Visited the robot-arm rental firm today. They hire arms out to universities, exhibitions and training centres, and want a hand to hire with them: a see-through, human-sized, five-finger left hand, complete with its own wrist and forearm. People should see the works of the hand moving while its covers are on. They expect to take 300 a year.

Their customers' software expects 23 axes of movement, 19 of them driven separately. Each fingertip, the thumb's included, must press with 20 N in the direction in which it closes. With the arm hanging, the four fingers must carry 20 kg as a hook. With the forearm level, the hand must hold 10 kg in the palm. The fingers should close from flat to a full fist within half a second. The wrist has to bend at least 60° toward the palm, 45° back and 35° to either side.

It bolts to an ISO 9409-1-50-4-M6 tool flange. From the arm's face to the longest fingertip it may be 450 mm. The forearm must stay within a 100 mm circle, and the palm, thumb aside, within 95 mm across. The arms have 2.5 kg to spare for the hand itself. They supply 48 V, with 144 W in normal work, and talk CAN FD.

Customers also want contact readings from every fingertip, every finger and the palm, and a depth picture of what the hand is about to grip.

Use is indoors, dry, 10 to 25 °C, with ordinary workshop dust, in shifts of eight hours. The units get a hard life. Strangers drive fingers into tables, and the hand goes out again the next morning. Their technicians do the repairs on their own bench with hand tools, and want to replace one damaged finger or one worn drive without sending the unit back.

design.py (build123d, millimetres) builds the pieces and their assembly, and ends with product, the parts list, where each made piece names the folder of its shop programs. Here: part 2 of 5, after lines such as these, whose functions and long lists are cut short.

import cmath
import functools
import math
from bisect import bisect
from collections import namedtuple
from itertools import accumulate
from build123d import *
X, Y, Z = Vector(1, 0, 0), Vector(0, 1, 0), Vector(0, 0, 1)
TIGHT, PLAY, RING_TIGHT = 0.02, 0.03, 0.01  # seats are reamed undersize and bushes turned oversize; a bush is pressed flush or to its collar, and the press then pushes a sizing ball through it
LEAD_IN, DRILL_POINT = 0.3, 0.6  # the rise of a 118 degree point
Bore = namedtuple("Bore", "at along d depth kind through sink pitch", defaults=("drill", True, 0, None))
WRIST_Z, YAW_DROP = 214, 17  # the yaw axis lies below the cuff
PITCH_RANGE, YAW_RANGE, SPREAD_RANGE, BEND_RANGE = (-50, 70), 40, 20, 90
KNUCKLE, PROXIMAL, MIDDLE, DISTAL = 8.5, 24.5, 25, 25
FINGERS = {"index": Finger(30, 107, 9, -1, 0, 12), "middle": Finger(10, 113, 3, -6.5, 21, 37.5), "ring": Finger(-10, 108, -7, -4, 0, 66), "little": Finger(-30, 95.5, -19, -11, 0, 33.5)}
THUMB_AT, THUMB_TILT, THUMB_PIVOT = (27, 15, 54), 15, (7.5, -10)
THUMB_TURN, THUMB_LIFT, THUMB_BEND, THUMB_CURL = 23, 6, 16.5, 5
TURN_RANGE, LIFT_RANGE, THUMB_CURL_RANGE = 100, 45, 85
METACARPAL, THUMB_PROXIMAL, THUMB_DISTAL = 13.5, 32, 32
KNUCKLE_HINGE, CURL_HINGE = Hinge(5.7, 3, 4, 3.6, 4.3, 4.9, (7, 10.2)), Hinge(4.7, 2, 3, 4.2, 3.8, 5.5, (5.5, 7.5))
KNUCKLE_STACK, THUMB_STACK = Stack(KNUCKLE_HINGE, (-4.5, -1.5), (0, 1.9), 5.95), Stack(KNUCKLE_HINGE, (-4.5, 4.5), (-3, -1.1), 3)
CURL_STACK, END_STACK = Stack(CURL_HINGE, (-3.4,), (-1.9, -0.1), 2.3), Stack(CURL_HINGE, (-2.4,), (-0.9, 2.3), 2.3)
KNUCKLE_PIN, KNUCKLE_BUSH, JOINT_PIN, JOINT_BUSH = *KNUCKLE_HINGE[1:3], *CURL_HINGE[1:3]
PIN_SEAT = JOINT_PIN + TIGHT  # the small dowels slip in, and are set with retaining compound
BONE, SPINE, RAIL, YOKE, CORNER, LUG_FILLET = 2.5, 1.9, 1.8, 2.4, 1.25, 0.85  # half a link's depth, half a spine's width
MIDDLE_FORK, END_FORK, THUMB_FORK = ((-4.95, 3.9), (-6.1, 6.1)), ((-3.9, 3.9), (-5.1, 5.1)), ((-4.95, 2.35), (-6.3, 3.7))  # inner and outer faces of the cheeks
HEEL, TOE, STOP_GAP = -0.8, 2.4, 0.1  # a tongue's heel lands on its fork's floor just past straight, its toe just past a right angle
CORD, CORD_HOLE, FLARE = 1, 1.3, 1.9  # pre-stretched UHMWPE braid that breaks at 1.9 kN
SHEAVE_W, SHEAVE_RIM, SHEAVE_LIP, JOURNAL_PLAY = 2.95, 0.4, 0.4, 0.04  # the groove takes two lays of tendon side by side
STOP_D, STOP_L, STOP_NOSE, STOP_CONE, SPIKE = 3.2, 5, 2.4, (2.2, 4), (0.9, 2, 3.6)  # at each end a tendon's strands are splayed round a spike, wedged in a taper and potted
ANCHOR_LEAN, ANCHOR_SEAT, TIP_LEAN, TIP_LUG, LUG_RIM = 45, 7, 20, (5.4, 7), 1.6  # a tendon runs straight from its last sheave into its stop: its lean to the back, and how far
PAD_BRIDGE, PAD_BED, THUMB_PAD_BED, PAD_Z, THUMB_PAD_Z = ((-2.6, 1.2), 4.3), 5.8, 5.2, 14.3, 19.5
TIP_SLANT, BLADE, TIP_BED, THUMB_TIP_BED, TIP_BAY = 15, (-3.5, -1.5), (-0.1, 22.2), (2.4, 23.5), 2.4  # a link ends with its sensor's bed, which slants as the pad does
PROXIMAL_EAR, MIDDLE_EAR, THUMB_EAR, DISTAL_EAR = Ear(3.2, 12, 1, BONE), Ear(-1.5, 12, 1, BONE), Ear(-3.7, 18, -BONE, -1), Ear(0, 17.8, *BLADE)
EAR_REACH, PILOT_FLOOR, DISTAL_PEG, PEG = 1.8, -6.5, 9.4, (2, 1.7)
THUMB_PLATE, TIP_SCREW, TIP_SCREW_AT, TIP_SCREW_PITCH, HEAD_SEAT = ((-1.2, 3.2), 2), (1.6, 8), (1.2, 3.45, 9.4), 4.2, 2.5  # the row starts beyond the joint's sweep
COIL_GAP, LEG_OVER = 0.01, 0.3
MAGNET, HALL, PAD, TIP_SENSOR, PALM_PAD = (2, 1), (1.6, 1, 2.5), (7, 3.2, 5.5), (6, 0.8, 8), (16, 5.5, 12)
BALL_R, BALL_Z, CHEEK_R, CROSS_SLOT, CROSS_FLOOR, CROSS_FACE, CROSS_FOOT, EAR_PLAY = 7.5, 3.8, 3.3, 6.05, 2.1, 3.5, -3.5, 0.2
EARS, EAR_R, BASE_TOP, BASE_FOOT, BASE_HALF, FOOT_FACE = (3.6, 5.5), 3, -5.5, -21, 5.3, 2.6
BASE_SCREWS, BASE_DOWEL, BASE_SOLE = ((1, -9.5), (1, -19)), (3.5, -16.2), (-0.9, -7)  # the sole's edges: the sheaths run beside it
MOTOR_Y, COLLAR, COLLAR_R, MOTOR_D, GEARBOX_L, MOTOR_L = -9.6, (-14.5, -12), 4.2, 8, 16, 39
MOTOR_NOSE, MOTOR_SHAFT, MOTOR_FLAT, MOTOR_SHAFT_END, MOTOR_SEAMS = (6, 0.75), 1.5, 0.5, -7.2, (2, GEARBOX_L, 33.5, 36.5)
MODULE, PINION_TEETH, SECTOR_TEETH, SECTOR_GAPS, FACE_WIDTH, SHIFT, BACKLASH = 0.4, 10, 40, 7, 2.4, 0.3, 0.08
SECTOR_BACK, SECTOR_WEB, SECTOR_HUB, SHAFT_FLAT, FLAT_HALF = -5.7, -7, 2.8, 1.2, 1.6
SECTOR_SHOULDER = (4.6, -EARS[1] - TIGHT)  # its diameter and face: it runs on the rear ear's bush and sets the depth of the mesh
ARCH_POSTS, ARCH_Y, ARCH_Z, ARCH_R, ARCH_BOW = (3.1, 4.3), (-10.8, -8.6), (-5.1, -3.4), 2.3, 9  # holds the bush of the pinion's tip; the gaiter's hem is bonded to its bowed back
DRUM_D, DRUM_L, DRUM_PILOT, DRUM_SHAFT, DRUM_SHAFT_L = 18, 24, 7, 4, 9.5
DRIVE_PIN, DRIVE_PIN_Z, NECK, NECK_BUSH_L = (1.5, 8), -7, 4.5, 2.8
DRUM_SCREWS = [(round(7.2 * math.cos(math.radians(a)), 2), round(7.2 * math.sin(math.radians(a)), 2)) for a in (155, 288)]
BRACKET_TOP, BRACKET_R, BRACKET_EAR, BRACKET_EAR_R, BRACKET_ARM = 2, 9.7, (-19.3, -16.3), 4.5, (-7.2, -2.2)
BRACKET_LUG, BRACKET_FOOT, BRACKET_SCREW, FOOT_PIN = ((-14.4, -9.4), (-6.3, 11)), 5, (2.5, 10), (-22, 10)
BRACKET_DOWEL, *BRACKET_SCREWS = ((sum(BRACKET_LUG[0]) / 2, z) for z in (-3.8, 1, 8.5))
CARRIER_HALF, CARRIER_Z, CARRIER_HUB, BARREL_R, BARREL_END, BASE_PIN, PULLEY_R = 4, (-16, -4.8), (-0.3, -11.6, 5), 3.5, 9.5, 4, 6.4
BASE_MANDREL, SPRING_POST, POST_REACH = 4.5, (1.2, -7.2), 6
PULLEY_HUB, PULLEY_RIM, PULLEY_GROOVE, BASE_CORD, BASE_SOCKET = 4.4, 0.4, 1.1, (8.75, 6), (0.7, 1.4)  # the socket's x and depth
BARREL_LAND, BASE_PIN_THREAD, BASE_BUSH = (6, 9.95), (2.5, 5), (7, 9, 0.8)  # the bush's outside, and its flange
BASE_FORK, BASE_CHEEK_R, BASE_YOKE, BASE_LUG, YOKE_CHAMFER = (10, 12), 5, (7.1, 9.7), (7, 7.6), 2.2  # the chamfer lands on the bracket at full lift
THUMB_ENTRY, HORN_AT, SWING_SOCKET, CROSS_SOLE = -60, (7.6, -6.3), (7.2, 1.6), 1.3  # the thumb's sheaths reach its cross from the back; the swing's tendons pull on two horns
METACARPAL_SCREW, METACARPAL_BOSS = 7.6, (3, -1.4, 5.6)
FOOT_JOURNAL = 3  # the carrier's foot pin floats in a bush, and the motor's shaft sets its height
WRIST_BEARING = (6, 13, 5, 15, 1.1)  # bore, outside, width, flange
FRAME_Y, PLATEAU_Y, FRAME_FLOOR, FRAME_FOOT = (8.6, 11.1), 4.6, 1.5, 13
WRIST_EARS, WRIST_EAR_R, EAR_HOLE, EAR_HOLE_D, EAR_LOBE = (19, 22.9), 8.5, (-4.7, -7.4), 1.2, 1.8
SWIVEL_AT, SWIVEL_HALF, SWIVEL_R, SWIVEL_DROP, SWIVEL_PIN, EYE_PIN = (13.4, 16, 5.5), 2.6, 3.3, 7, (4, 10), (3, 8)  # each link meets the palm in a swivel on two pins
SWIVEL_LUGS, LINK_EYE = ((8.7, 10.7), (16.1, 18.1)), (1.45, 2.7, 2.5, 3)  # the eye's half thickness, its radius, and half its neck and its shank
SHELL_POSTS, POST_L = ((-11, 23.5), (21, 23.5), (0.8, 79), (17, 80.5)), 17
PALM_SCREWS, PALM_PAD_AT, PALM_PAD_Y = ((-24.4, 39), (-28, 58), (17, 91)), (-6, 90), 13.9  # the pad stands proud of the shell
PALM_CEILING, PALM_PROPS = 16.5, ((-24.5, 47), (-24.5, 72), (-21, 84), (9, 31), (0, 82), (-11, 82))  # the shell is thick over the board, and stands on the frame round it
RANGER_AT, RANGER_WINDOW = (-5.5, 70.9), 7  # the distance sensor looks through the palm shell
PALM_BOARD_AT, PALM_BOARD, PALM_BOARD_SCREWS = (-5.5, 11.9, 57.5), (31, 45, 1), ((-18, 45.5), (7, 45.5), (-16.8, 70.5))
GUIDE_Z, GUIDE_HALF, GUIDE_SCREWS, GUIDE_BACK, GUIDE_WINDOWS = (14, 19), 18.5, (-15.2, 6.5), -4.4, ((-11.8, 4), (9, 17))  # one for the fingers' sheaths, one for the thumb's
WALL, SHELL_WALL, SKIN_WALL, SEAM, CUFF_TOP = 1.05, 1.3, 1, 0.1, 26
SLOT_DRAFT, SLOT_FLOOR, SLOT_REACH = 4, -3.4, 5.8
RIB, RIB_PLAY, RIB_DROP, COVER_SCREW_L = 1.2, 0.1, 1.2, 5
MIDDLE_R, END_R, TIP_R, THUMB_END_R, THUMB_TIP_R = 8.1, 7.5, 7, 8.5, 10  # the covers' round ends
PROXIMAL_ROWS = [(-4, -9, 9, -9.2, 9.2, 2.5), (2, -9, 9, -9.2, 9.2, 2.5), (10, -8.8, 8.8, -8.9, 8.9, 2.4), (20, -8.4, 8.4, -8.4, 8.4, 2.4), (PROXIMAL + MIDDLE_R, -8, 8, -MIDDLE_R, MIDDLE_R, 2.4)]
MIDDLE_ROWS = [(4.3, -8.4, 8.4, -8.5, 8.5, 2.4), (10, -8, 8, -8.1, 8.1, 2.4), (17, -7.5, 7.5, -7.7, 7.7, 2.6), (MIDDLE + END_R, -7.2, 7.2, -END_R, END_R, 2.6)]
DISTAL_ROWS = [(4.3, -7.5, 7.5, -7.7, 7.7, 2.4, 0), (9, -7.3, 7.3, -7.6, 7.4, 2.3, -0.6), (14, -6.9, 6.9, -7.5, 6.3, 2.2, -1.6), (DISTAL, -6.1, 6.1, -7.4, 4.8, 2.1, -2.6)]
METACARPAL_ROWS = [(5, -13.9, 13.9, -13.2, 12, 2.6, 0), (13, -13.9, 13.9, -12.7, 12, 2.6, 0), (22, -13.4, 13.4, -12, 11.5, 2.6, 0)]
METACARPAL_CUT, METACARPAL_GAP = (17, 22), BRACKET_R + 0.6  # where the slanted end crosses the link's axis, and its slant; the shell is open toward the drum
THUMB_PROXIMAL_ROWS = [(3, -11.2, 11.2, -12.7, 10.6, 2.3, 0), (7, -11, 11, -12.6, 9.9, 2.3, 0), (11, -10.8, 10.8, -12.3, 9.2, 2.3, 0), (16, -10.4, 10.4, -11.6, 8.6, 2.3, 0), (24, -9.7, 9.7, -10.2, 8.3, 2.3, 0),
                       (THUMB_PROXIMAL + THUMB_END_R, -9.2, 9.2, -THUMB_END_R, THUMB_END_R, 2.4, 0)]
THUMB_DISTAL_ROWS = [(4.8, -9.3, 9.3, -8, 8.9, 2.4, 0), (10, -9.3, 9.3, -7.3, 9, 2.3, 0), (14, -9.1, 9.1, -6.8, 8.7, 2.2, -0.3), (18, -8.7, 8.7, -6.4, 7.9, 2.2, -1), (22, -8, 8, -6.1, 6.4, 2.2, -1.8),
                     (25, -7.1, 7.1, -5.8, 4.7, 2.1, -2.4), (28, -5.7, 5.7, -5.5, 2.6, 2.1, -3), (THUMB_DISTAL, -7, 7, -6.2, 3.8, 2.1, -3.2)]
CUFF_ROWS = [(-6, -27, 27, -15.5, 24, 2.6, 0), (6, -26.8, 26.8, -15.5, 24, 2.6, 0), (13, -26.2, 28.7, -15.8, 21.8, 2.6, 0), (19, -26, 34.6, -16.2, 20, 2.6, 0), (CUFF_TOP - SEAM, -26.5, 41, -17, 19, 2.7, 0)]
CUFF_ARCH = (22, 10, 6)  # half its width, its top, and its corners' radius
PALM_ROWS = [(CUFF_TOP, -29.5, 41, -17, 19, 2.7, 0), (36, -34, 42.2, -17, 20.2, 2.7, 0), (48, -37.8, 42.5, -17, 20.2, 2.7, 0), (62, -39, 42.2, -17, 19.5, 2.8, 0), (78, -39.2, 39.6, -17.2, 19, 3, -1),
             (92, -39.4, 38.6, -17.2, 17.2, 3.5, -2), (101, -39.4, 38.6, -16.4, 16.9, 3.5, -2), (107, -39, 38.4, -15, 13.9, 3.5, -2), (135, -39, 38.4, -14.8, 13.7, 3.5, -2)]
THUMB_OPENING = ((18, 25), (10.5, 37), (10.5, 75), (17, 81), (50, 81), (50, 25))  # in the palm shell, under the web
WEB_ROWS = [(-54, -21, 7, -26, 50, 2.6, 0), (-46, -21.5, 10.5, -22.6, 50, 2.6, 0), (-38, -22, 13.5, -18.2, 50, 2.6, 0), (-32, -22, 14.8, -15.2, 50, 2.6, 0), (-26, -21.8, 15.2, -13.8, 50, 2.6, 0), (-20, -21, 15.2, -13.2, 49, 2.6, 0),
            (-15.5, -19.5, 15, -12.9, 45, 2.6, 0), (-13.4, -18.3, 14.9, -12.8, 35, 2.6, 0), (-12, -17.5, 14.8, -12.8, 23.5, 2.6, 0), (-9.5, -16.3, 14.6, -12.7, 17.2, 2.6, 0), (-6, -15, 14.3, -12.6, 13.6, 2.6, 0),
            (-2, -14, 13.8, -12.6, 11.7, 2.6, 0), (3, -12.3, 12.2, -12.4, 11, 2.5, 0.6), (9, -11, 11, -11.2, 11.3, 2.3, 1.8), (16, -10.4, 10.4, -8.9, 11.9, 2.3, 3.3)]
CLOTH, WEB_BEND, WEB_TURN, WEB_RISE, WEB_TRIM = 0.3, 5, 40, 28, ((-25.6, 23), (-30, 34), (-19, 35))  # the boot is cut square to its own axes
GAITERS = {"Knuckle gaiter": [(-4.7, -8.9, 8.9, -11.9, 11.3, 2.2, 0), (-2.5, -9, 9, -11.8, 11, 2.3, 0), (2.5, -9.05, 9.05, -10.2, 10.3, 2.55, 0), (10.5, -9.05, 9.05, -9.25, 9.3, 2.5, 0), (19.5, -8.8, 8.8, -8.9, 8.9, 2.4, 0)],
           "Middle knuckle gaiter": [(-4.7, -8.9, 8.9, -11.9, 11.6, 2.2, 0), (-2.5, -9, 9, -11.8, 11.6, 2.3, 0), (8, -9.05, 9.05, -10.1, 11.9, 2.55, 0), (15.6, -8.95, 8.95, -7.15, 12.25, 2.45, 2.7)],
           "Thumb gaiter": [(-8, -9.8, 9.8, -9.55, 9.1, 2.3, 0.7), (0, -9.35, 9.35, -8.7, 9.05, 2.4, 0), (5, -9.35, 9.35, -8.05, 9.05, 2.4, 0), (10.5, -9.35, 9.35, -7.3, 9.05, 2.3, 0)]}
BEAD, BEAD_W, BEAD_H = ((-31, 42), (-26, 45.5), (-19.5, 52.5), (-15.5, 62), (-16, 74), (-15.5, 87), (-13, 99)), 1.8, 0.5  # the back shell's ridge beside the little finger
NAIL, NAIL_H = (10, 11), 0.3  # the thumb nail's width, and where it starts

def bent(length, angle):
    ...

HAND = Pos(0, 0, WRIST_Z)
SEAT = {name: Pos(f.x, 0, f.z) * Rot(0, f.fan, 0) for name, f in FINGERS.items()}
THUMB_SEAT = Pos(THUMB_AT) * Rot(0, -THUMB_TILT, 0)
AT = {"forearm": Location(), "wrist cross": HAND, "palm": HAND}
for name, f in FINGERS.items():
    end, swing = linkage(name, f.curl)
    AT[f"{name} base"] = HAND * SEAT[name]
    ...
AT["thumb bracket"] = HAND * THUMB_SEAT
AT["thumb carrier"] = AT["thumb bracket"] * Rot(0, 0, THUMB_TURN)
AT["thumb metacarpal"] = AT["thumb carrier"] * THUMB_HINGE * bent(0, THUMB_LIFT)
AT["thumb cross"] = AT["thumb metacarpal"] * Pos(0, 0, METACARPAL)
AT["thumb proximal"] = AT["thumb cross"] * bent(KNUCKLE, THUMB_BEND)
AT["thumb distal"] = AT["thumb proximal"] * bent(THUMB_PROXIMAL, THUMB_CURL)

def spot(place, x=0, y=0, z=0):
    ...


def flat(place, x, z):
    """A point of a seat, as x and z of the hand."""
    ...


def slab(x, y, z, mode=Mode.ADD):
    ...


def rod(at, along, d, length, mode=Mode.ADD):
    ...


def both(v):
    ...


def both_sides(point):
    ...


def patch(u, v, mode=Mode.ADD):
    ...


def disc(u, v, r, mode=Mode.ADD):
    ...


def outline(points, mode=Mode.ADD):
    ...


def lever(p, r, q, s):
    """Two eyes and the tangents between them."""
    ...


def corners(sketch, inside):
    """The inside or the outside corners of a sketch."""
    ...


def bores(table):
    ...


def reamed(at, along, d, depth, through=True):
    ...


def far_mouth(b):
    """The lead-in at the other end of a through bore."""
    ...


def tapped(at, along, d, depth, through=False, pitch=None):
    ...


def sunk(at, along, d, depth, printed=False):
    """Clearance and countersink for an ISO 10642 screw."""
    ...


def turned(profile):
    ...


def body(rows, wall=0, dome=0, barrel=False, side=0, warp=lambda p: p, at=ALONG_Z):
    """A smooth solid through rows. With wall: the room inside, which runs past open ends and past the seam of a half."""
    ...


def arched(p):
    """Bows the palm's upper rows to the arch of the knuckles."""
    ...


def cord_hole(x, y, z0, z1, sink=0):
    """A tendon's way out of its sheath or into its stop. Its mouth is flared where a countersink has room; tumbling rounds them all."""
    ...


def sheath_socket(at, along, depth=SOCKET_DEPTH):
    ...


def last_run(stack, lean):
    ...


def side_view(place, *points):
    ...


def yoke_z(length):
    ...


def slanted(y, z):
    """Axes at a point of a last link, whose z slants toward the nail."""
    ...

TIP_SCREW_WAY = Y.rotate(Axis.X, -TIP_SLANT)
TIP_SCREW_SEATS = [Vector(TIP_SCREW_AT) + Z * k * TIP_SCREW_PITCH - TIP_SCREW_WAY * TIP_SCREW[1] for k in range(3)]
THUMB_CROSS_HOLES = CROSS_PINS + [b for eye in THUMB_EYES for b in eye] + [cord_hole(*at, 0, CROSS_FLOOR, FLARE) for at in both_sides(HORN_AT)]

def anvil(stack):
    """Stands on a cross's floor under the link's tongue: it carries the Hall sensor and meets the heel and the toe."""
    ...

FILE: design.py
def make_thumb_cross():
    """A U with a horn behind each cheek. Its slanted soles land on the metacarpal just past the swing's range."""
    out = HORN_AT[0] + LUG_RIM
    side = [(CROSS_SOLE, CROSS_FOOT), (out, CROSS_FOOT + (out - CROSS_SOLE) * math.tan(math.radians(SPREAD_RANGE + 1))), (out, CROSS_FLOOR)]
    with BuildPart() as cross:
        with BuildSketch(Plane.YZ):
            disc(0, KNUCKLE, CROSS_FACE)
            patch(both(CROSS_FACE), (CROSS_FLOOR, KNUCKLE))
        extrude(amount=BALL_R, both=True)
        slab(both(CROSS_SLOT), both(CROSS_FACE), (CROSS_FLOOR, KNUCKLE + BALL_R), Mode.SUBTRACT)
        with BuildSketch(Plane.XZ):
            outline(side + [(-x, z) for x, z in side[::-1]])
        extrude(amount=CROSS_FACE, both=True)
        with BuildSketch():
            for x, y in both_sides(HORN_AT):
                lever((x, y), LUG_RIM, (x, 0), LUG_RIM)
        extrude(amount=CROSS_FLOOR)
        anvil(THUMB_STACK)
        bores(THUMB_CROSS_HOLES)
    return cross.part


SPREAD_BORE = reamed((0, -EARS[1], 0), Y, KNUCKLE_BUSH, 2 * EARS[1])
BASE_HOLES = [SPREAD_BORE, far_mouth(SPREAD_BORE), tapped((0, MOTOR_Y, COLLAR[0]), Z, MOTOR_NOSE[0], COLLAR[1] - COLLAR[0], True, MOTOR_NOSE[1]), Bore((0, MOTOR_Y, ARCH_Z[0]), Z, JOINT_BUSH, ARCH_Z[1] - ARCH_Z[0], "ream"),
              Bore((0, 0, BASE_TOP), -Z, 4.4, BASE_TOP - COLLAR[0]),
              tapped((BASE_SCREWS[0][0], FRAME_Y[0], BASE_SCREWS[0][1]), -Y, 2, 4.5), tapped((BASE_SCREWS[1][0], FRAME_Y[0], BASE_SCREWS[1][1]), -Y, 2, FRAME_Y[0] - FOOT_FACE, True),
              reamed((BASE_DOWEL[0], FRAME_Y[0], BASE_DOWEL[1]), -Y, PIN_SEAT, FRAME_Y[0] - FOOT_FACE)]


def ears(x, top, y):
    """A fork for a knuckle cross, from the face at top to the spread axis at x, z."""
    with BuildPart() as pair:
        with BuildSketch(Plane.XZ):
            disc(*x, EAR_R)
            patch(both(EAR_R), (top, x[1]))
        extrude(amount=y[1], both=True)
        slab(both(EAR_R), both(y[0]), (top, x[1] + EAR_R), Mode.SUBTRACT)
    return pair.part


def make_finger_base():
    """Stands on the frame by a narrow sole. An arch over the motor's collar carries the pinion's tip."""
    with BuildPart() as base:
        slab(both(BASE_HALF), both(EARS[1]), (COLLAR[0], BASE_TOP))
        slab((BASE_SOLE[0], BASE_HALF), (FOOT_FACE, FRAME_Y[0]), (BASE_FOOT, BASE_SOLE[1]))
        with BuildSketch(Plane.XY.offset(COLLAR[0])):
            lever((0, MOTOR_Y), COLLAR_R, (0, -3), BASE_HALF - 0.2)
        extrude(amount=COLLAR[1] - COLLAR[0])
        for s in (-1, 1):
            slab((s * ARCH_POSTS[0], s * ARCH_POSTS[1]), ARCH_Y, (COLLAR[0], ARCH_Z[0]))
        with BuildSketch(Plane.XY.offset(ARCH_Z[0])):
            disc(0, MOTOR_Y - ARCH_R + ARCH_BOW, ARCH_BOW)
            patch(both(ARCH_POSTS[1]), (MOTOR_Y - COLLAR_R, ARCH_Y[1]), Mode.INTERSECT)
            disc(0, MOTOR_Y + STOP_GAP, ARCH_R - STOP_GAP)
        extrude(amount=ARCH_Z[1] - ARCH_Z[0])
        add(ears((0, 0), BASE_TOP, EARS))
        bores(BASE_HOLES)
    return base.part


PINION_R, SECTOR_R = MODULE * PINION_TEETH / 2, MODULE * SECTOR_TEETH / 2
TAPER = 1 - FACE_WIDTH / SECTOR_R
PINION_FOOT, PINION_TOE, PINION_TIP = -SECTOR_R - 3, -SECTOR_R * TAPER, ARCH_Z[1] + LEAD_IN


def pinion_outline(size):
    """Involute teeth at the pinion's heel, scaled toward the apex."""
    angle = math.radians(20)
    base, root, tip = PINION_R * math.cos(angle), PINION_R - MODULE * (1.2 - SHIFT), PINION_R + MODULE * (0.9 + SHIFT)
    involute = lambda r: math.tan(a := math.acos(min(base / r, 1))) - a
    half = lambda r: (math.pi * MODULE / 2 + 2 * SHIFT * MODULE * math.tan(angle) - BACKLASH) / (2 * PINION_R) + involute(PINION_R) - involute(r)
    flank = [(r, half(r)) for r in (root, (root + tip) / 2, tip)]
    edges = []
    for k in range(PINION_TEETH):
        at = lambda r, a: Vector(size * r * math.sin(a + 2 * math.pi * k / PINION_TEETH), size * r * math.cos(a + 2 * math.pi * k / PINION_TEETH), -size * SECTOR_R)
        up, down = [at(r, -a) for r, a in flank], [at(r, a) for r, a in flank[::-1]]
        edges += [Edge.make_three_point_arc(*up), Edge.make_line(up[-1], down[0]), Edge.make_three_point_arc(*down), Edge.make_line(down[-1], at(root, 2 * math.pi / PINION_TEETH - flank[0][1]))]
    return Wire(edges)


def d_shaft(d, flat_at, z, mode=Mode.ADD):
    with BuildPart() as shaft:
        rod((0, 0, z[0]), Z, d, z[1] - z[0])
        slab(both(d), (-d, -flat_at), z, Mode.SUBTRACT)
    add(shaft.part, mode=mode)


def make_spread_pinion():
    with BuildPart() as pinion:
        add(Solid.make_loft([pinion_outline(1), pinion_outline(TAPER)], ruled=True))
        add(Solid.make_cone(1.5, 1.58, -SECTOR_R - PINION_FOOT, Plane.XY.offset(PINION_FOOT)))
        rod((0, 0, PINION_TOE), Z, JOINT_PIN, PINION_TIP - PINION_TOE)
        chamfer(pinion.edges().sort_by(Axis.Z)[-1], LEAD_IN)
        d_shaft(MOTOR_SHAFT + PLAY, MOTOR_FLAT + PLAY, (PINION_FOOT, MOTOR_SHAFT_END + 0.2), Mode.SUBTRACT)
    return pinion.part


def make_spread_sector():
    """Bevel teeth on a fan, in one piece with the spread shaft. The shaft has a flat for the cross's set screw,
    which is tightened with the shoulder pushed home and the cross held back against a feeler of 0.05."""
    step, lean = 360 / SECTOR_TEETH, math.tan(math.radians(20))
    tip, root = PINION_R - MODULE * (0.9 - SHIFT), PINION_R + MODULE * (1.2 + SHIFT)
    half = lambda h: (math.pi * MODULE / 2 - 2 * SHIFT * MODULE * lean - BACKLASH) / 2 + (h - PINION_R) * lean
    tooth_at = lambda size: Wire.make_polygon([(size * s * half(h), MOTOR_Y + size * h, -size * SECTOR_R) for s, h in ((-1, root + 0.1), (1, root + 0.1), (1, tip), (-1, tip))])
    tooth = Solid.make_loft([tooth_at(0.99), tooth_at(TAPER + 0.01)], ruled=True)
    span, face = step * (SECTOR_GAPS + 1), MOTOR_Y + root * TAPER
    with BuildPart() as sector:
        with BuildSketch(Plane.YZ.rotated((0, -span / 2, 0))):
            outline([(SECTOR_BACK, -1), (SECTOR_BACK, -SECTOR_R), (MOTOR_Y + root, -SECTOR_R), (face, -SECTOR_R * TAPER), (SECTOR_WEB, -SECTOR_R * TAPER), (SECTOR_WEB, -1)])
        revolve(axis=Axis.Y, revolution_arc=span)
        add([tooth.rotate(Axis.Y, step * (k - SECTOR_GAPS / 2)) for k in range(SECTOR_GAPS + 1)])
        rod((0, SECTOR_BACK, 0), -Y, 2 * SECTOR_HUB, SECTOR_BACK - SECTOR_WEB)
        rod((0, SECTOR_BACK, 0), Y, SECTOR_SHOULDER[0], SECTOR_SHOULDER[1] - SECTOR_BACK)
        rod((0, SECTOR_BACK, 0), Y, KNUCKLE_PIN - TIGHT, EARS[1] - SECTOR_BACK)
        chamfer(sector.edges().sort_by(Axis.Y)[-1], 0.3)
        slab(both(2), both(FLAT_HALF), (-2, -SHAFT_FLAT), Mode.SUBTRACT)
    return sector.part


def make_spread_shaft():
    with BuildPart() as shaft:
        rod((0, -EARS[1], 0), Y, KNUCKLE_PIN - TIGHT, 2 * EARS[1])
        chamfer(shaft.edges().filter_by(GeomType.CIRCLE), 0.3)
        slab(both(2), both(FLAT_HALF), (-2, -SHAFT_FLAT), Mode.SUBTRACT)
    return shaft.part


def bush_profile(bore, outside, length, edge=LEAD_IN):
    r, s = (bore + PLAY) / 2, (outside + PLAY) / 2
    return [(r, 0), (s - edge, 0), (s, edge), (s, length - edge), (s - edge, length), (r, length)]


def sleeve_profile(stack):
    """A joint's bush: tight in the link, and beside it a journal for the sheaves. It runs on the joint's hardened pin; all is greased."""
    h, first, last = stack.hinge, stack.sheaves[0] - SHEAVE_W / 2, stack.sheaves[-1] + SHEAVE_W / 2
    bore, journal, seat_r = (h.pin + PLAY) / 2, (h.bush - JOURNAL_PLAY) / 2, (h.bush + PLAY) / 2
    beyond = [(journal, stack.end), (journal, last)] * (last > stack.end)
    return [(bore, first), (journal, first), (journal, stack.tongue[0]), (seat_r, stack.tongue[0] + LEAD_IN), (seat_r, stack.end), *beyond, (bore, max(last, stack.end))]


BUSHES = {"Spread bush": (KNUCKLE_PIN, KNUCKLE_BUSH, EARS[1] - EARS[0]), "Pinion bush": (JOINT_PIN, JOINT_BUSH, ARCH_Z[1] - ARCH_Z[0]), "Neck bush": (DRUM_SHAFT, DRUM_PILOT, NECK_BUSH_L),
          "Foot bush": (FOOT_JOURNAL, DRUM_PILOT - RING_TIGHT, BRACKET_EAR[1] - BRACKET_EAR[0])}
SLEEVES = {"Knuckle bush": KNUCKLE_STACK, "Thumb knuckle bush": THUMB_STACK, "Joint bush": CURL_STACK, "End bush": END_STACK}
SHEAVES = {"Knuckle sheave": KNUCKLE_HINGE, "Joint sheave": CURL_HINGE}
STOP_PROFILE = [(CORD_HOLE / 2, 0), (STOP_NOSE / 2, 0), (STOP_D / 2, DRILL_POINT * (STOP_D - STOP_NOSE) / 2), (STOP_D / 2, STOP_L), (STOP_CONE[0] / 2, STOP_L), (CORD_HOLE / 2, STOP_L - STOP_CONE[1])]


def make_spread_bush():
    return turned(bush_profile(*BUSHES["Spread bush"]))


def make_knuckle_bush():
    return turned(sleeve_profile(KNUCKLE_STACK))


def make_thumb_knuckle_bush():
    return turned(sleeve_profile(THUMB_STACK))


def make_joint_bush():
    return turned(sleeve_profile(CURL_STACK))


def make_pinion_bush():
    return turned(bush_profile(*BUSHES["Pinion bush"]))


def make_neck_bush():
    return turned(bush_profile(*BUSHES["Neck bush"]))


def make_foot_bush():
    return turned(bush_profile(*BUSHES["Foot bush"]))


def make_end_bush():
    return turned(sleeve_profile(END_STACK))


def make_tendon_stop():
    """The barrel of a barrel-and-spike socket: the harder the tendon pulls, the tighter its strands are wedged. Each is proof-loaded to 900 N."""
    return turned(STOP_PROFILE)


def make_tendon_spike():
    return turned([(0, STOP_L - SPIKE[2]), (SPIKE[0] / 2, STOP_L - SPIKE[2]), (SPIKE[1] / 2, STOP_L), (0, STOP_L)])


# Wire, coil radius, whole turns, the edges that the fixed and the moving leg bear on (y and z from the joint's axis), and degrees of preload
# Music wire, EN 10270-1 DH. Each spring has as many turns as its mandrel takes with the joint shut
SpringSize = namedtuple("SpringSize", "wire r coils seats preload")
SPRING_SIZES = {joint: SpringSize(0.6, 5, 5, ((edge, CROSS_FLOOR - KNUCKLE), (BONE, KNUCKLE_HINGE.bar[0])), 85) for joint, edge in (("knuckle", 5), ("thumb knuckle", CROSS_FACE))}
SPRING_SIZES |= {"curl": SpringSize(0.4, 4.6, 4, ((BONE, -CURL_HINGE.depth), (BONE, CURL_HINGE.bar[0])), 140), "base": SpringSize(0.7, 5.5, 6, (SPRING_POST, (BASE_LUG[1], BASE_YOKE[0])), 100)}
# Each spring as it sits: its size, how far its joint is bent, and how far that is from the joint's open end
BENT = {(name, joint): angle for name, f in FINGERS.items() for joint, angle in (("knuckle", f.bend), ("curl", f.curl))} | {("thumb", "knuckle"): THUMB_BEND, ("thumb", "curl"): THUMB_CURL}
SPRING_OF = {(name, joint): (f"{name} {joint} spring" if angle else f"{joint} spring").capitalize() for (name, joint), angle in BENT.items()}
SPRINGS = {SPRING_OF[key]: (SPRING_SIZES.get(" ".join(key), SPRING_SIZES[key[1]]), angle, angle) for key, angle in BENT.items()} | {"Thumb base spring": (SPRING_SIZES["base"], THUMB_LIFT, THUMB_LIFT + LIFT_RANGE)}


def spring_form(name):
    """The degrees that are wound, and each leg's root and tip. Bending the joint winds the coils tighter."""
    size, angle, _ = SPRINGS[name]
    out = size.r + size.wire / 2
    turns = [math.degrees(math.atan2(y, z) + way * math.acos(out / math.hypot(y, z))) + more for (y, z), way, more in zip(size.seats, (1, -1), (0, angle))]
    wound = 360 * (size.coils + 1) + turns[1] - turns[0]
    half = wound / 720 * (size.wire + COIL_GAP)
    legs = [[spot(bent(0, turn), -way * half, way * length, size.r) for length in (0, math.sqrt(y * y + z * z - out * out) + LEG_OVER)] for (y, z), turn, way in zip(size.seats, turns, (-1, 1))]
    return wound, legs


def return_spring(name):
    """Close-wound coils about x, whose legs open toward the palm like a clothes peg's."""
    size, (_, legs) = SPRINGS[name][0], spring_form(name)
    with BuildPart() as spring:
        with BuildSketch(Plane.XY):
            with Locations((0, -size.r)):
                SlotOverall(2 * legs[0][0].X + size.wire + 0.02, size.wire + 0.02)
        revolve(axis=Axis.X)
        for root, tip in legs:
            rod(root, tip - root, size.wire, (tip - root).length)
    return spring.part


# ---- Thumb base
BRACKET_Y = (FRAME_Y[0] - THUMB_AT[1] - BRACKET_FOOT, FRAME_Y[0] - THUMB_AT[1])
BRACKET_HOLES = [reamed((0, 0, BRACKET_EAR[0]), Z, DRUM_PILOT - RING_TIGHT, -BRACKET_EAR[0]), *(sunk((x, y, -BRACKET_TOP), Z, 2, BRACKET_TOP) for x, y in DRUM_SCREWS),
                 *(Bore((x, BRACKET_Y[1], z), -Y, 2.7, BRACKET_FOOT) for x, z in BRACKET_SCREWS), reamed((BRACKET_DOWEL[0], BRACKET_Y[1], BRACKET_DOWEL[1]), -Y, PIN_SEAT, BRACKET_FOOT)]

def make_thumb_bracket():
    """The drum's flange, with a slim arm down to the foot bush and a lug up the drum's side, by which it is screwed to the frame."""
    (edge, _), (foot, _), middle = *BRACKET_LUG, sum(BRACKET_Y) / 2
    with BuildPart() as bracket:
        with BuildSketch(Plane.XZ.offset(-BRACKET_Y[1])) as back:
            patch(BRACKET_ARM, (BRACKET_EAR[0], 0))
            patch((edge, BRACKET_ARM[1]), (foot, 0))
            patch(BRACKET_LUG[0], (foot, BRACKET_SCREWS[-1][1]))
            disc(*BRACKET_SCREWS[-1], BRACKET_FOOT / 2)
            fillet(corners(back, True), CORNER + 0.4)
        extrude(amount=BRACKET_FOOT)
        with BuildSketch():
            Circle(BRACKET_R)
            outline([(-BRACKET_R, BRACKET_Y[0]), (BRACKET_ARM[1], BRACKET_Y[0]), (4, -8.8), (0, 0), (-BRACKET_R, 0)])
            patch((edge, BRACKET_LUG[0][1] + EAR_PLAY), (BRACKET_Y[1], BRACKET_R), Mode.SUBTRACT)
        extrude(amount=-BRACKET_TOP)
        for low, high in (BRACKET_EAR, (-NECK, -BRACKET_TOP)):  # the foot bush's ear, and the boss of the bush that takes the thumb's tilt off the gearbox
            with BuildSketch(Plane.XY.offset(low)) as eye:
                Circle(BRACKET_EAR_R)
                lever((0, 0), BRACKET_FOOT / 2 + 0.4, (sum(BRACKET_ARM) / 2, middle), BRACKET_FOOT / 2 - 0.1)
                fillet(corners(eye, True), CORNER + 0.4)
            extrude(amount=high - low)
        bores(BRACKET_HOLES)
    return bracket.part


CARRIER_HOLES = [reamed((THUMB_PIVOT[0], BARREL_LAND[1], THUMB_PIVOT[1]), -Y, BASE_PIN - TIGHT, 2 * BARREL_LAND[1]), Bore((0, 0, CARRIER_Z[1]), -Z, FOOT_JOURNAL - TIGHT, CARRIER_Z[1] - CARRIER_Z[0], "ream"),
                 reamed((0, 0, CARRIER_Z[1]), -Z, DRUM_SHAFT + TIGHT, DRUM_SHAFT_L + CARRIER_Z[1] + 1.3, False), Bore((0, -CARRIER_HALF, DRIVE_PIN_Z), Y, DRIVE_PIN[0], 2 * CARRIER_HALF),
                 sheath_socket((BASE_SOCKET[0], BASE_CORD[0], CARRIER_Z[0]), Z, BASE_SOCKET[1]), cord_hole(BASE_SOCKET[0], BASE_CORD[0], CARRIER_Z[0], CARRIER_Z[0] + 3)]


def make_thumb_carrier():
    """Turns under the drum. Its barrel carries the base joint's spring on the back side and its pulley on the palm side."""
    (u, w), (foot, top), x = THUMB_PIVOT, CARRIER_Z, BASE_SOCKET[0]
    with BuildPart() as carrier:
        with BuildSketch(Plane.XZ):
            outline([(0, foot), (3, foot), (u + 1.7, w - 4.1), (u, w + BASE_MANDREL), (3.8, top), (-3.4, top), (-3.4, w)])
            disc(*CARRIER_HUB)
            patch(both(DRUM_D), CARRIER_Z, Mode.INTERSECT)
        extrude(amount=CARRIER_HALF, both=True)
        rod((u, -BARREL_END, w), Y, 2 * BARREL_R, 2 * BARREL_END)
        rod((u, -BARREL_LAND[1], w), Y, BARREL_LAND[0], 2 * BARREL_LAND[1])
        rod((u, CARRIER_HALF, w), -Y, 2 * BASE_MANDREL, BARREL_END + CARRIER_HALF)
        slab((u + SPRING_POST[1] - 2.2, u + SPRING_POST[1]), (0, -POST_REACH), (w + SPRING_POST[0] - 3, w + SPRING_POST[0]))  # seat of the spring's leg
        slab((x - 2.4, x + 1.7), (BASE_CORD[0] - 1.15, 0), (foot, foot + 3.6))  # the stop of the base tendon's sheath
        with BuildSketch(Plane.XZ):
            outline([(x - 2.4, foot), (x + 1.7, foot), (x + 1.7, foot + 1.2), (x + 0.6, foot + 2.8), (x - 2.4, foot + 2.8)])
        extrude(amount=-BASE_CORD[0] - LUG_RIM)
        bores(CARRIER_HOLES)
    return carrier.part


PULLEY_L = BARREL_END - CARRIER_HALF + 0.1
PULLEY_FACE, PULLEY_RIM_R, PULLEY_ROOT = PULLEY_L - 2 * PULLEY_RIM - PULLEY_GROOVE, PULLEY_R + 0.3, PULLEY_R - CORD / 2
PULLEY_PROFILE = [(BARREL_R + 0.04, 0), (PULLEY_HUB, 0), (PULLEY_HUB, PULLEY_FACE), (PULLEY_RIM_R, PULLEY_FACE), (PULLEY_RIM_R, PULLEY_FACE + PULLEY_RIM), (PULLEY_ROOT, PULLEY_FACE + PULLEY_RIM),
                  (PULLEY_ROOT, PULLEY_L - PULLEY_RIM), (PULLEY_RIM_R, PULLEY_L - PULLEY_RIM), (PULLEY_RIM_R, PULLEY_L), (BARREL_R + 0.04, PULLEY_L)]


def make_thumb_pulley():
    return turned(PULLEY_PROFILE)


BASE_PIN_END, CHEEK = BASE_FORK[1] + BASE_BUSH[2] + 0.4, BASE_FORK[1] - BASE_FORK[0]
BASE_PIN_PROFILE = [(0, -BASE_PIN_END), (BASE_PIN / 2 - LEAD_IN, -BASE_PIN_END), (BASE_PIN / 2, LEAD_IN - BASE_PIN_END), (BASE_PIN / 2, BASE_PIN_END - LEAD_IN), (BASE_PIN / 2 - LEAD_IN, BASE_PIN_END), (0, BASE_PIN_END)]
BASE_BUSH_PROFILE = [*bush_profile(BASE_PIN, BASE_BUSH[0], CHEEK)[:3], ((BASE_BUSH[0] + PLAY) / 2, CHEEK), (BASE_BUSH[1] / 2, CHEEK), (BASE_BUSH[1] / 2, CHEEK + BASE_BUSH[2]), ((BASE_PIN + PLAY) / 2, CHEEK + BASE_BUSH[2])]


def make_thumb_base_pin():
    """Pressed through the carrier; a screw in its end draws it out again."""
    with BuildPart() as axle:
        add(turned(BASE_PIN_PROFILE))
        bores([tapped((0, 0, -BASE_PIN_END), Z, *BASE_PIN_THREAD)])
    return axle.part


def make_thumb_base_bush():
    return turned(BASE_BUSH_PROFILE)


THUMB_BORE = reamed((BASE_FORK[1], 0, 0), -X, BASE_BUSH[0], 2 * BASE_FORK[1])
METACARPAL_HOLES = [THUMB_BORE, far_mouth(THUMB_BORE), Bore((0, EARS[1], METACARPAL), -Y, KNUCKLE_BUSH, 2 * EARS[1], "ream"),
                    Bore((0, 0, BASE_YOKE[1]), -Z, 2.5, BASE_YOKE[1] - BASE_YOKE[0]), cord_hole(*BASE_CORD, *BASE_YOKE[::-1]),
                    *(b for x in both(SWING_SOCKET[0]) for b in (sheath_socket((x, HORN_AT[1], BASE_YOKE[0]), Z, SWING_SOCKET[1]), cord_hole(x, HORN_AT[1], *BASE_YOKE))),
                    tapped((0, -EARS[1], METACARPAL_SCREW), Y, 2, EARS[1] + METACARPAL_BOSS[1], True)]


def make_thumb_metacarpal():
    """A short fork. Lugs on its yoke's palm side seat the spring's leg and the base tendon's stop, those on its back the swing's two sheaths."""
    (low, high), (half, inner, foot) = BASE_YOKE, METACARPAL_BOSS
    with BuildPart() as link:
        with BuildSketch(Plane.YZ):
            outline([(-BASE_CHEEK_R, low), (EARS[1] - YOKE_CHAMFER, low), (EARS[1], low + YOKE_CHAMFER), (EARS[1], high), (-BASE_CHEEK_R, high)])
        extrude(amount=BASE_FORK[0], both=True)
        for s in (-1, 1):
            with BuildSketch(Plane.YZ.offset(s * BASE_FORK[0])):
                Circle(BASE_CHEEK_R)
                patch(both(BASE_CHEEK_R), (0, high))
            extrude(amount=s * CHEEK)
            slab((s * BASE_LUG[0], s * BASE_FORK[0]), (0, BASE_LUG[1]), BASE_YOKE)
            slab((s * (SWING_SOCKET[0] - LUG_RIM), s * (SWING_SOCKET[0] + LUG_RIM)), (HORN_AT[1] - LUG_RIM, 0), BASE_YOKE)
        slab(both(half), (-EARS[1], inner), (foot, high))
        add(ears((0, METACARPAL), high, EARS))
        bores(METACARPAL_HOLES)
    return link.part


# ---- Link covers
def mitre(points):
    with BuildPart() as wedge:
        with BuildSketch(Plane.YZ):
            outline([*points, (20, points[-1][1]), (20, -20), (points[0][0], -20)])
        extrude(amount=20, both=True)
    return wedge.part


def link_slot(joint, faces):
    with BuildPart() as slot:
        with BuildSketch(Plane.XY.offset(joint - SLOT_REACH)):
            half, depth = 0.35 - faces[0][0], 23
            outline(both_sides((half, SLOT_FLOOR)) + both_sides((half + depth * math.tan(math.radians(SLOT_DRAFT)), SLOT_FLOOR + depth))[::-1])
        extrude(amount=SLOT_REACH + 20)
    return slot.part


def saddle(x, z):
    """Ribs from z on, by which a front cover stands on its link's edges, with a fence beside each."""
    return [rib for edge, out in zip(x, (-1, 1)) for rib in (((edge - out * RIB, edge + out * RIB), BONE, (z, z + RIB)), ((edge + out * RIB_PLAY, edge + out * RIB), BONE - RIB_DROP, (z, z + RIB)))]


def pin_rib(x, z):
    """Bears on a fork's cheek, over the end of its pin: the cover can't twist, and the pin can't walk out."""
    out = math.copysign(1, x)
    return Solid.make_loft([Wire.make_polygon([(u, y, z + w) for u, w in ((x + out * lean, -half), (12 * out, -half), (12 * out, half), (x + out * lean, half))])
                            for y, lean, half in ((-0.3, 0.05, 0.52), (-12, -0.1, 0.7))], ruled=True)


def pilot_floor(ear):
    return Vector(ear.x, min(PILOT_FLOOR, ear.front - COVER_SCREW_L - 0.5), ear.z)


def link_cover(rows, side, dome=0, joint=None, relief=None, ear=None, peg=None, pad=None, ribs=()):
    """The back (-1) or front (1) half of a link's cover. joint: the link's length and fork; the knuckle there has a slot for the next link."""
    within = body(rows, WALL / 2, dome, bool(joint), side)
    with BuildPart() as cover:
        add(body(rows, 0, dome, bool(joint), side))
        add(body(rows, WALL, dome, bool(joint), side), mode=Mode.SUBTRACT)
        if ribs:
            with BuildPart():
                for x, y, z in ribs:
                    slab(x, (y, 20), z)
                add(within, mode=Mode.INTERSECT)
        if joint:
            add(link_slot(*joint), mode=Mode.SUBTRACT)
        if relief:
            add(mitre(relief), mode=Mode.SUBTRACT)
        if ear:
            for z in (ear.z, peg) if peg else (ear.z,):
                add(Solid.make_cone(1.6, 1.95, 20, Plane((ear.x, ear.back, z), z_dir=-Y)) & body(rows, WALL / 2, dome, bool(joint)))
            rod(pilot_floor(ear), Y, 1.3, ear.front - pilot_floor(ear).Y, Mode.SUBTRACT)
        if peg:
            rod((0, ear.back, peg), Y, PEG[0] - 0.2, PEG[1] - 0.5)
        for x in joint[1][1] if joint and side < 0 else ():
            add(pin_rib(x + math.copysign(1.5 * RIB_PLAY, x), joint[0]) & within)
        if pad:
            slab(both(PAD[0] / 2 + 0.2), (0, 20), (pad - PAD[2] / 2 - 0.2, pad + PAD[2] / 2 + 0.2), Mode.SUBTRACT)
    return cover.part


PROXIMAL_END, MIDDLE_END, THUMB_END = (PROXIMAL, MIDDLE_FORK), (MIDDLE, END_FORK), (THUMB_PROXIMAL, THUMB_FORK)


def make_proximal_back_cover():
    return link_cover(PROXIMAL_ROWS, -1, MIDDLE_R, PROXIMAL_END, ear=PROXIMAL_EAR)


def make_proximal_front_cover():
    ribs = saddle(MIDDLE_FORK[1], KNUCKLE_HINGE.bar[1]) + saddle(MIDDLE_FORK[1], yoke_z(PROXIMAL)[0] - RIB)
    return link_cover(PROXIMAL_ROWS, 1, MIDDLE_R, PROXIMAL_END, [(-0.5, -4.5), (5.5, 6), (7.1, 9.8)], pad=PAD_Z, ribs=ribs)


def make_middle_back_cover():
    return link_cover(MIDDLE_ROWS, -1, END_R, MIDDLE_END, ear=MIDDLE_EAR)


def make_middle_front_cover():
    ribs = saddle(END_FORK[1][:1], MIDDLE_EAR.z - RIB) + saddle(END_FORK[1], yoke_z(MIDDLE)[0])
    return link_cover(MIDDLE_ROWS, 1, END_R, MIDDLE_END, [(-0.5, 4.4), (3, 5.6), (7.2, 9.7)], ribs=ribs)


def make_fingertip_cover():
    return link_cover(DISTAL_ROWS, -1, TIP_R, ear=DISTAL_EAR, peg=DISTAL_PEG)


def make_thumb_back_cover():
    return link_cover(THUMB_PROXIMAL_ROWS, -1, THUMB_END_R, THUMB_END, ear=THUMB_EAR)


def make_thumb_front_cover():
    ribs = saddle(both(SPINE), KNUCKLE_HINGE.bar[1] + 2 * RIB) + saddle(THUMB_FORK[1][:1], yoke_z(THUMB_PROXIMAL)[0])
    return link_cover(THUMB_PROXIMAL_ROWS, 1, THUMB_END_R, THUMB_END, [(-0.5, 3.1), (2.5, 6), (11, 8.5)], pad=THUMB_PAD_Z, ribs=ribs)


def make_thumb_tip_cover():
    """Its three screws go through slanted pillars into the link's plate."""
    with BuildPart() as cover:
        with BuildSketch(Plane.XZ.offset(-BLADE[0])):
            with Locations((0, (NAIL[1] + THUMB_DISTAL - WALL) / 2)):
                SlotOverall(THUMB_DISTAL - WALL - NAIL[1], NAIL[0], rotation=90)
        extrude(amount=20)
        add(body(THUMB_DISTAL_ROWS, -NAIL_H, THUMB_TIP_R, side=-1), mode=Mode.INTERSECT)
        add(body(THUMB_DISTAL_ROWS, 0, THUMB_TIP_R, side=-1))
        add(body(THUMB_DISTAL_ROWS, WALL, THUMB_TIP_R, side=-1), mode=Mode.SUBTRACT)
        with BuildPart():
            for at in TIP_SCREW_SEATS:
                rod(at, TIP_SCREW_WAY, 3.6, TIP_SCREW[1])
                rod(at + TIP_SCREW_WAY * WALL, -TIP_SCREW_WAY, 5, TIP_SCREW[1])
            add(body(THUMB_DISTAL_ROWS, WALL / 2, THUMB_TIP_R), mode=Mode.INTERSECT)
            slab(both(10), (THUMB_PLATE[1], 20), (0, THUMB_DISTAL), Mode.SUBTRACT)
        bores([b for at in TIP_SCREW_SEATS for b in (Bore(at, TIP_SCREW_WAY, 1.9, TIP_SCREW[1]), Bore(at, -TIP_SCREW_WAY, 3.3, TIP_SCREW[1]))])
    return cover.part


METACARPAL_SEAT = Vector(0, -EARS[1] - HEAD_SEAT, METACARPAL_SCREW)


def make_metacarpal_cover():
    """A broad shell, cut on the slant so that the next link can fold into it."""
    z, slant = METACARPAL_CUT
    with BuildPart() as cover:
        add(body(METACARPAL_ROWS))
        add(body(METACARPAL_ROWS, WALL), mode=Mode.SUBTRACT)
        slab(both(METACARPAL_GAP), (0, 20), (0, 30), Mode.SUBTRACT)
        split(bisect_by=Plane((0, 0, z), z_dir=Z.rotate(Axis.X, -slant)), keep=Keep.BOTTOM)
        add(Solid.make_cylinder(3.1, 20, Plane(METACARPAL_SEAT + Y * HEAD_SEAT, z_dir=-Y)) & body([(0, *METACARPAL_ROWS[0][1:]), *METACARPAL_ROWS], WALL / 2))
        bores([sunk(METACARPAL_SEAT, Y, 2, HEAD_SEAT, True), Bore(METACARPAL_SEAT, -Y, 4.6, 10)])
    return cover.part


def tip_pad_room(rows, dome, bed, stop, relief):
    """What the core of a fingertip's mould forms: room for the knuckle, the link, the sensor and the tendon's stop."""
    sensor = side_view(bed, (TIP_SENSOR[1], -TIP_SENSOR[2] - 0.1), (TIP_SENSOR[1], 0.1))
    barrel = side_view(stop, (STOP_D / 2 + 0.2, TIP_LUG[0] - TIP_LUG[1] - 0.2), (STOP_D / 2 + 0.2, STOP_L + 0.2))
    with BuildPart() as room:
        add(body(rows, WALL - 0.1, dome, side=1))
        slab(both(20), both(20), (relief[-1][1] - 0.5, 60), Mode.SUBTRACT)
        for half, (near, far) in ((THUMB_PLATE[0][1], sensor), (STOP_D / 2 - stop.position.X, barrel)):
            with BuildSketch(Plane.YZ):
                outline([(-8, 0), (near[0], 0), near, far, (-8, far[1])])
            extrude(amount=half + 0.1, both=True)
    return room.part


TIP_STOP, THUMB_TIP_STOP = (last_run(stack, TIP_LEAN) * Pos(0, 0, TIP_LUG[1]) for stack in (END_STACK, CURL_STACK))
FINGERTIP = (DISTAL_ROWS, TIP_R, slanted(*TIP_BED), TIP_STOP, [(-0.8, 4.4), (3, 5.6), (7.4, 8.8)])
THUMB_TIP = (THUMB_DISTAL_ROWS, THUMB_TIP_R, slanted(*THUMB_TIP_BED), THUMB_TIP_STOP, [(-0.5, 4.9), (3, 5.8), (8, 9)])


def tip_pad(tip):
    with BuildPart() as pad:
        add(body(tip[0], 0, tip[1], side=1))
        add(tip_pad_room(*tip), mode=Mode.SUBTRACT)
        add(mitre(tip[-1]), mode=Mode.SUBTRACT)
    return pad.part


def gaiter_form(piece, wall=0):
    """Runs on past both hems."""
    first, *_, last = rows = GAITERS[piece]
    return body([(first[0] - 3, *first[1:]), *rows, (last[0] + 3, *last[1:])], -wall)


def gaiter(piece):
    """A sleeve of stretch knit over a joint, bonded to the skin at both hems."""
    with BuildPart() as sleeve:
        add(gaiter_form(piece, CLOTH))
        slab(both(20), both(20), (GAITERS[piece][0][0], GAITERS[piece][-1][0]), Mode.INTERSECT)
        add(gaiter_form(piece), mode=Mode.SUBTRACT)
    return sleeve.part


def make_fingertip_pad():
    return tip_pad(FINGERTIP)


def make_thumb_tip_pad():
    return tip_pad(THUMB_TIP)


# ---- Palm shells, web and cuff
@functools.cache
def palm_skin(wall=0, side=0):
    return body(PALM_ROWS, wall, side=side, warp=arched)


def web_skin(wall):
    return HAND.inverse() * AT["thumb cross"] * bent(KNUCKLE, WEB_BEND) * Pos(0, 0, 0.8 * wall) * body([(z, a - wall, b + wall, c - wall, d + wall, *rest) for z, a, b, c, d, *rest in WEB_ROWS])


def crown(points):
    """All that lies above the shell's edge at the knuckles."""
    with BuildPart() as above:
        with BuildSketch(Plane.XZ):
            with BuildLine():
                Spline(*points)
                Polyline(points[-1], (points[-1][0], 150), (points[0][0], 150), points[0])
            make_face()
        extrude(amount=30, both=True)
    return above.part


def make_back_shell():
    """Its upper edge rises over each pinion and dips between the fingers."""
    seats = [SEAT[name] for name in ("little", "ring", "middle", "index")]
    edge = [flat(seats[0], -14, -7), flat(seats[0], -7, -5.4), flat(seats[0], 0, -3.4), flat(seats[0], 7, -3.6), flat(seats[1], -7, -5.6), flat(seats[1], 0, -2.8), flat(seats[1], 8, -4), flat(seats[2], -6, -5),
            flat(seats[2], 0, -2.8), flat(seats[2], 7, -5.4), flat(seats[3], -7, -4.4), flat(seats[3], 0, -4.7), flat(seats[3], 7, -4.8), flat(seats[3], 14, -6)]
    top = PLATEAU_Y - POST_L
    with BuildPart() as shell:
        add(palm_skin(0, -1))
        with BuildPart():
            with BuildSketch(Plane.XZ.offset(5)):
                with BuildLine():
                    Spline(*BEAD)
                    offset(amount=BEAD_W / 2)
                make_face()
            extrude(amount=20)
            add(palm_skin(-BEAD_H, -1), mode=Mode.INTERSECT)
        add(palm_skin(SHELL_WALL, -1), mode=Mode.SUBTRACT)
        add(crown(edge), mode=Mode.SUBTRACT)
        for x, z in SHELL_POSTS:
            if z < CUFF_TOP:
                rod((x, top, z), -Y, 6, 1.6)
                slab((x - 3, x + 3), (top - 1.6, top), (z, CUFF_TOP + 3))
                add(Solid.make_box(6, 10, 2.5, Plane((x - 3, top - 11, CUFF_TOP + 0.5))) & palm_skin(SHELL_WALL / 2, -1))
            else:
                add(Solid.make_cylinder(3, 10, Plane((x, top, z), z_dir=-Y)) & palm_skin(SHELL_WALL / 2, -1))
                bores([Bore((x, top - 1.6, z), -Y, 4.6, 10)])
            bores([sunk((x, top - 1.6, z), Y, 2, 1.6, True)])
    return shell.part


def make_palm_shell():
    seats = [SEAT[name] for name in ("little", "ring", "middle", "index")]
    edge = [flat(seats[0], -14, -7), flat(seats[0], -6, -4.6), flat(seats[0], 5, -3), flat(seats[1], -6, -4), flat(seats[1], 6, -3), flat(seats[2], -6, -4), flat(seats[2], 6, -3.6), flat(seats[3], -6, -4.7), flat(seats[3], 6, -4.8), flat(seats[3], 14, -6)]
    with BuildPart() as shell:
        add(palm_skin(0, 1))
        with BuildPart(mode=Mode.SUBTRACT):
            add(palm_skin(SHELL_WALL, 1))
            slab(both(50), (PALM_CEILING, 30), (0, 150), Mode.SUBTRACT)
        add(crown(edge), mode=Mode.SUBTRACT)
        with BuildSketch(Plane.XZ.offset(3)) as opening:
            outline(THUMB_OPENING)
            fillet(opening.vertices().filter_by_position(Axis.Y, CUFF_TOP, WRIST_Z), 5)
        extrude(amount=-30, mode=Mode.SUBTRACT)
        for x, z in PALM_PROPS:
            add(Solid.make_cylinder(1.6, 12, Plane((x, FRAME_Y[1], z), z_dir=Y)) & palm_skin(SHELL_WALL / 2, 1))
        for x, z in PALM_SCREWS:
            add(Solid.make_cylinder(3, 12, Plane((x, FRAME_Y[1], z), z_dir=Y)) & palm_skin(SHELL_WALL / 2, 1))
            bores([sunk((x, FRAME_Y[1] + 2.5, z), -Y, 2, 2.5, True), Bore((x, FRAME_Y[1] + 2.5, z), Y, 4.6, 10)])
        rod((RANGER_AT[0], FRAME_Y[1], RANGER_AT[1]), Y, RANGER_WINDOW, 12, Mode.SUBTRACT)
        x, z = PALM_PAD_AT
        slab((x - PALM_PAD[0] / 2 - 0.3, x + PALM_PAD[0] / 2 + 0.3), (10, 30), (z - PALM_PAD[2] / 2 - 0.3, z + PALM_PAD[2] / 2 + 0.3), Mode.SUBTRACT)
    return shell.part


WEB_WAY = X.rotate(Axis.Y, -WEB_RISE).rotate(Axis.Z, WEB_TURN)
WEB_FRAME = Plane(THUMB_AT, x_dir=Z.cross(WEB_WAY), z_dir=WEB_WAY)


def web_form(wall):
    """The heel of the hand with the thumb's mound on it, grown by wall."""
    return body(CUFF_ROWS[2:4] + PALM_ROWS, -wall, warp=arched) + web_skin(wall)


def make_thumb_web():
    """A boot of stretch knit, bonded to the shells round the thumb's opening and to the thumb's proximal covers."""
    with BuildPart() as web:
        add(web_form(CLOTH))
        add(web_form(0), mode=Mode.SUBTRACT)
        add(WEB_FRAME * Solid.make_box(*(b - a for a, b in WEB_TRIM), Plane(tuple(a for a, _ in WEB_TRIM))), mode=Mode.INTERSECT)
    return web.solids().sort_by(SortBy.VOLUME)[-1]


def make_wrist_cuff():
    """A soft sleeve. The wrist's links swing out through an arch in its palm side."""
    (half, top, corner), (hem, _, _, _, front, *_) = CUFF_ARCH, CUFF_ROWS[0]
    with BuildPart() as cuff:
        add(body(CUFF_ROWS))
        add(body(CUFF_ROWS, SKIN_WALL), mode=Mode.SUBTRACT)
        with BuildSketch(Plane.XZ.offset(-front - SKIN_WALL)):
            with Locations((0, hem)):
                RectangleRounded(2 * half, 2 * (top - hem), corner)
        extrude(amount=front, taper=SLOT_DRAFT, mode=Mode.SUBTRACT)
    return cuff.part


# ---- Palm frame and wrist
def on_seats(points):
    return [(SEAT[name], x, z) for name in FINGERS for x, z in points]

FRAME_SCREWS = [flat(*p) for p in on_seats(BASE_SCREWS)]
BRACKET_TAPS, BRACKET_GRIP = [flat(THUMB_SEAT, *p) for p in BRACKET_SCREWS], BRACKET_SCREW[1] - BRACKET_FOOT
FRAME_DOWELS = [flat(*p) for p in on_seats([BASE_DOWEL])] + [flat(THUMB_SEAT, *BRACKET_DOWEL)]
PITCH_BORE = reamed((WRIST_EARS[1], 0, 0), -X, WRIST_BEARING[1] - RING_TIGHT, 2 * WRIST_EARS[1])
FRAME_HOLES = [*(sunk((x, FRAME_Y[1], z), -Y, 2, FRAME_Y[1] - FRAME_Y[0]) for x, z in FRAME_SCREWS), *(Bore((x, FRAME_Y[0], z), Y, PIN_SEAT, FRAME_Y[1] - FRAME_Y[0], "ream") for x, z in FRAME_DOWELS),
               *(tapped((x, PLATEAU_Y, z), Y, 2, FRAME_Y[1] - PLATEAU_Y, True) for x, z in (*SHELL_POSTS, *((x, sum(GUIDE_Z) / 2) for x in GUIDE_SCREWS))),
               *(tapped((x, FRAME_Y[1], z), -Y, 2, 4) for x, z in PALM_SCREWS), *(Bore((s * WRIST_EARS[1], *EAR_HOLE), -s * X, EAR_HOLE_D, WRIST_EARS[1] - WRIST_EARS[0]) for s in (-1, 1)),
               *(tapped((x, PLATEAU_Y, z), Y, 2, PALM_BOARD_AT[1] - PLATEAU_Y, True) for x, z in PALM_BOARD_SCREWS), *(tapped((x, FRAME_Y[0], z), Y, BRACKET_SCREW[0], BRACKET_GRIP, True) for x, z in BRACKET_TAPS),
               PITCH_BORE, far_mouth(PITCH_BORE), *(reamed((s * SWIVEL_LUGS[1][1], *SWIVEL_AT[1:]), -s * X, SWIVEL_PIN[0] - TIGHT, SWIVEL_LUGS[1][1] - SWIVEL_LUGS[0][0]) for s in (-1, 1))]


def recess(place, x, z):
    with Locations(Pos(flat(place, sum(x) / 2, sum(z) / 2)) * Rot(0, 0, -place.orientation.Y)):
        RectangleRounded(x[1] - x[0], z[1] - z[0], CORNER + 0.4, mode=Mode.SUBTRACT)
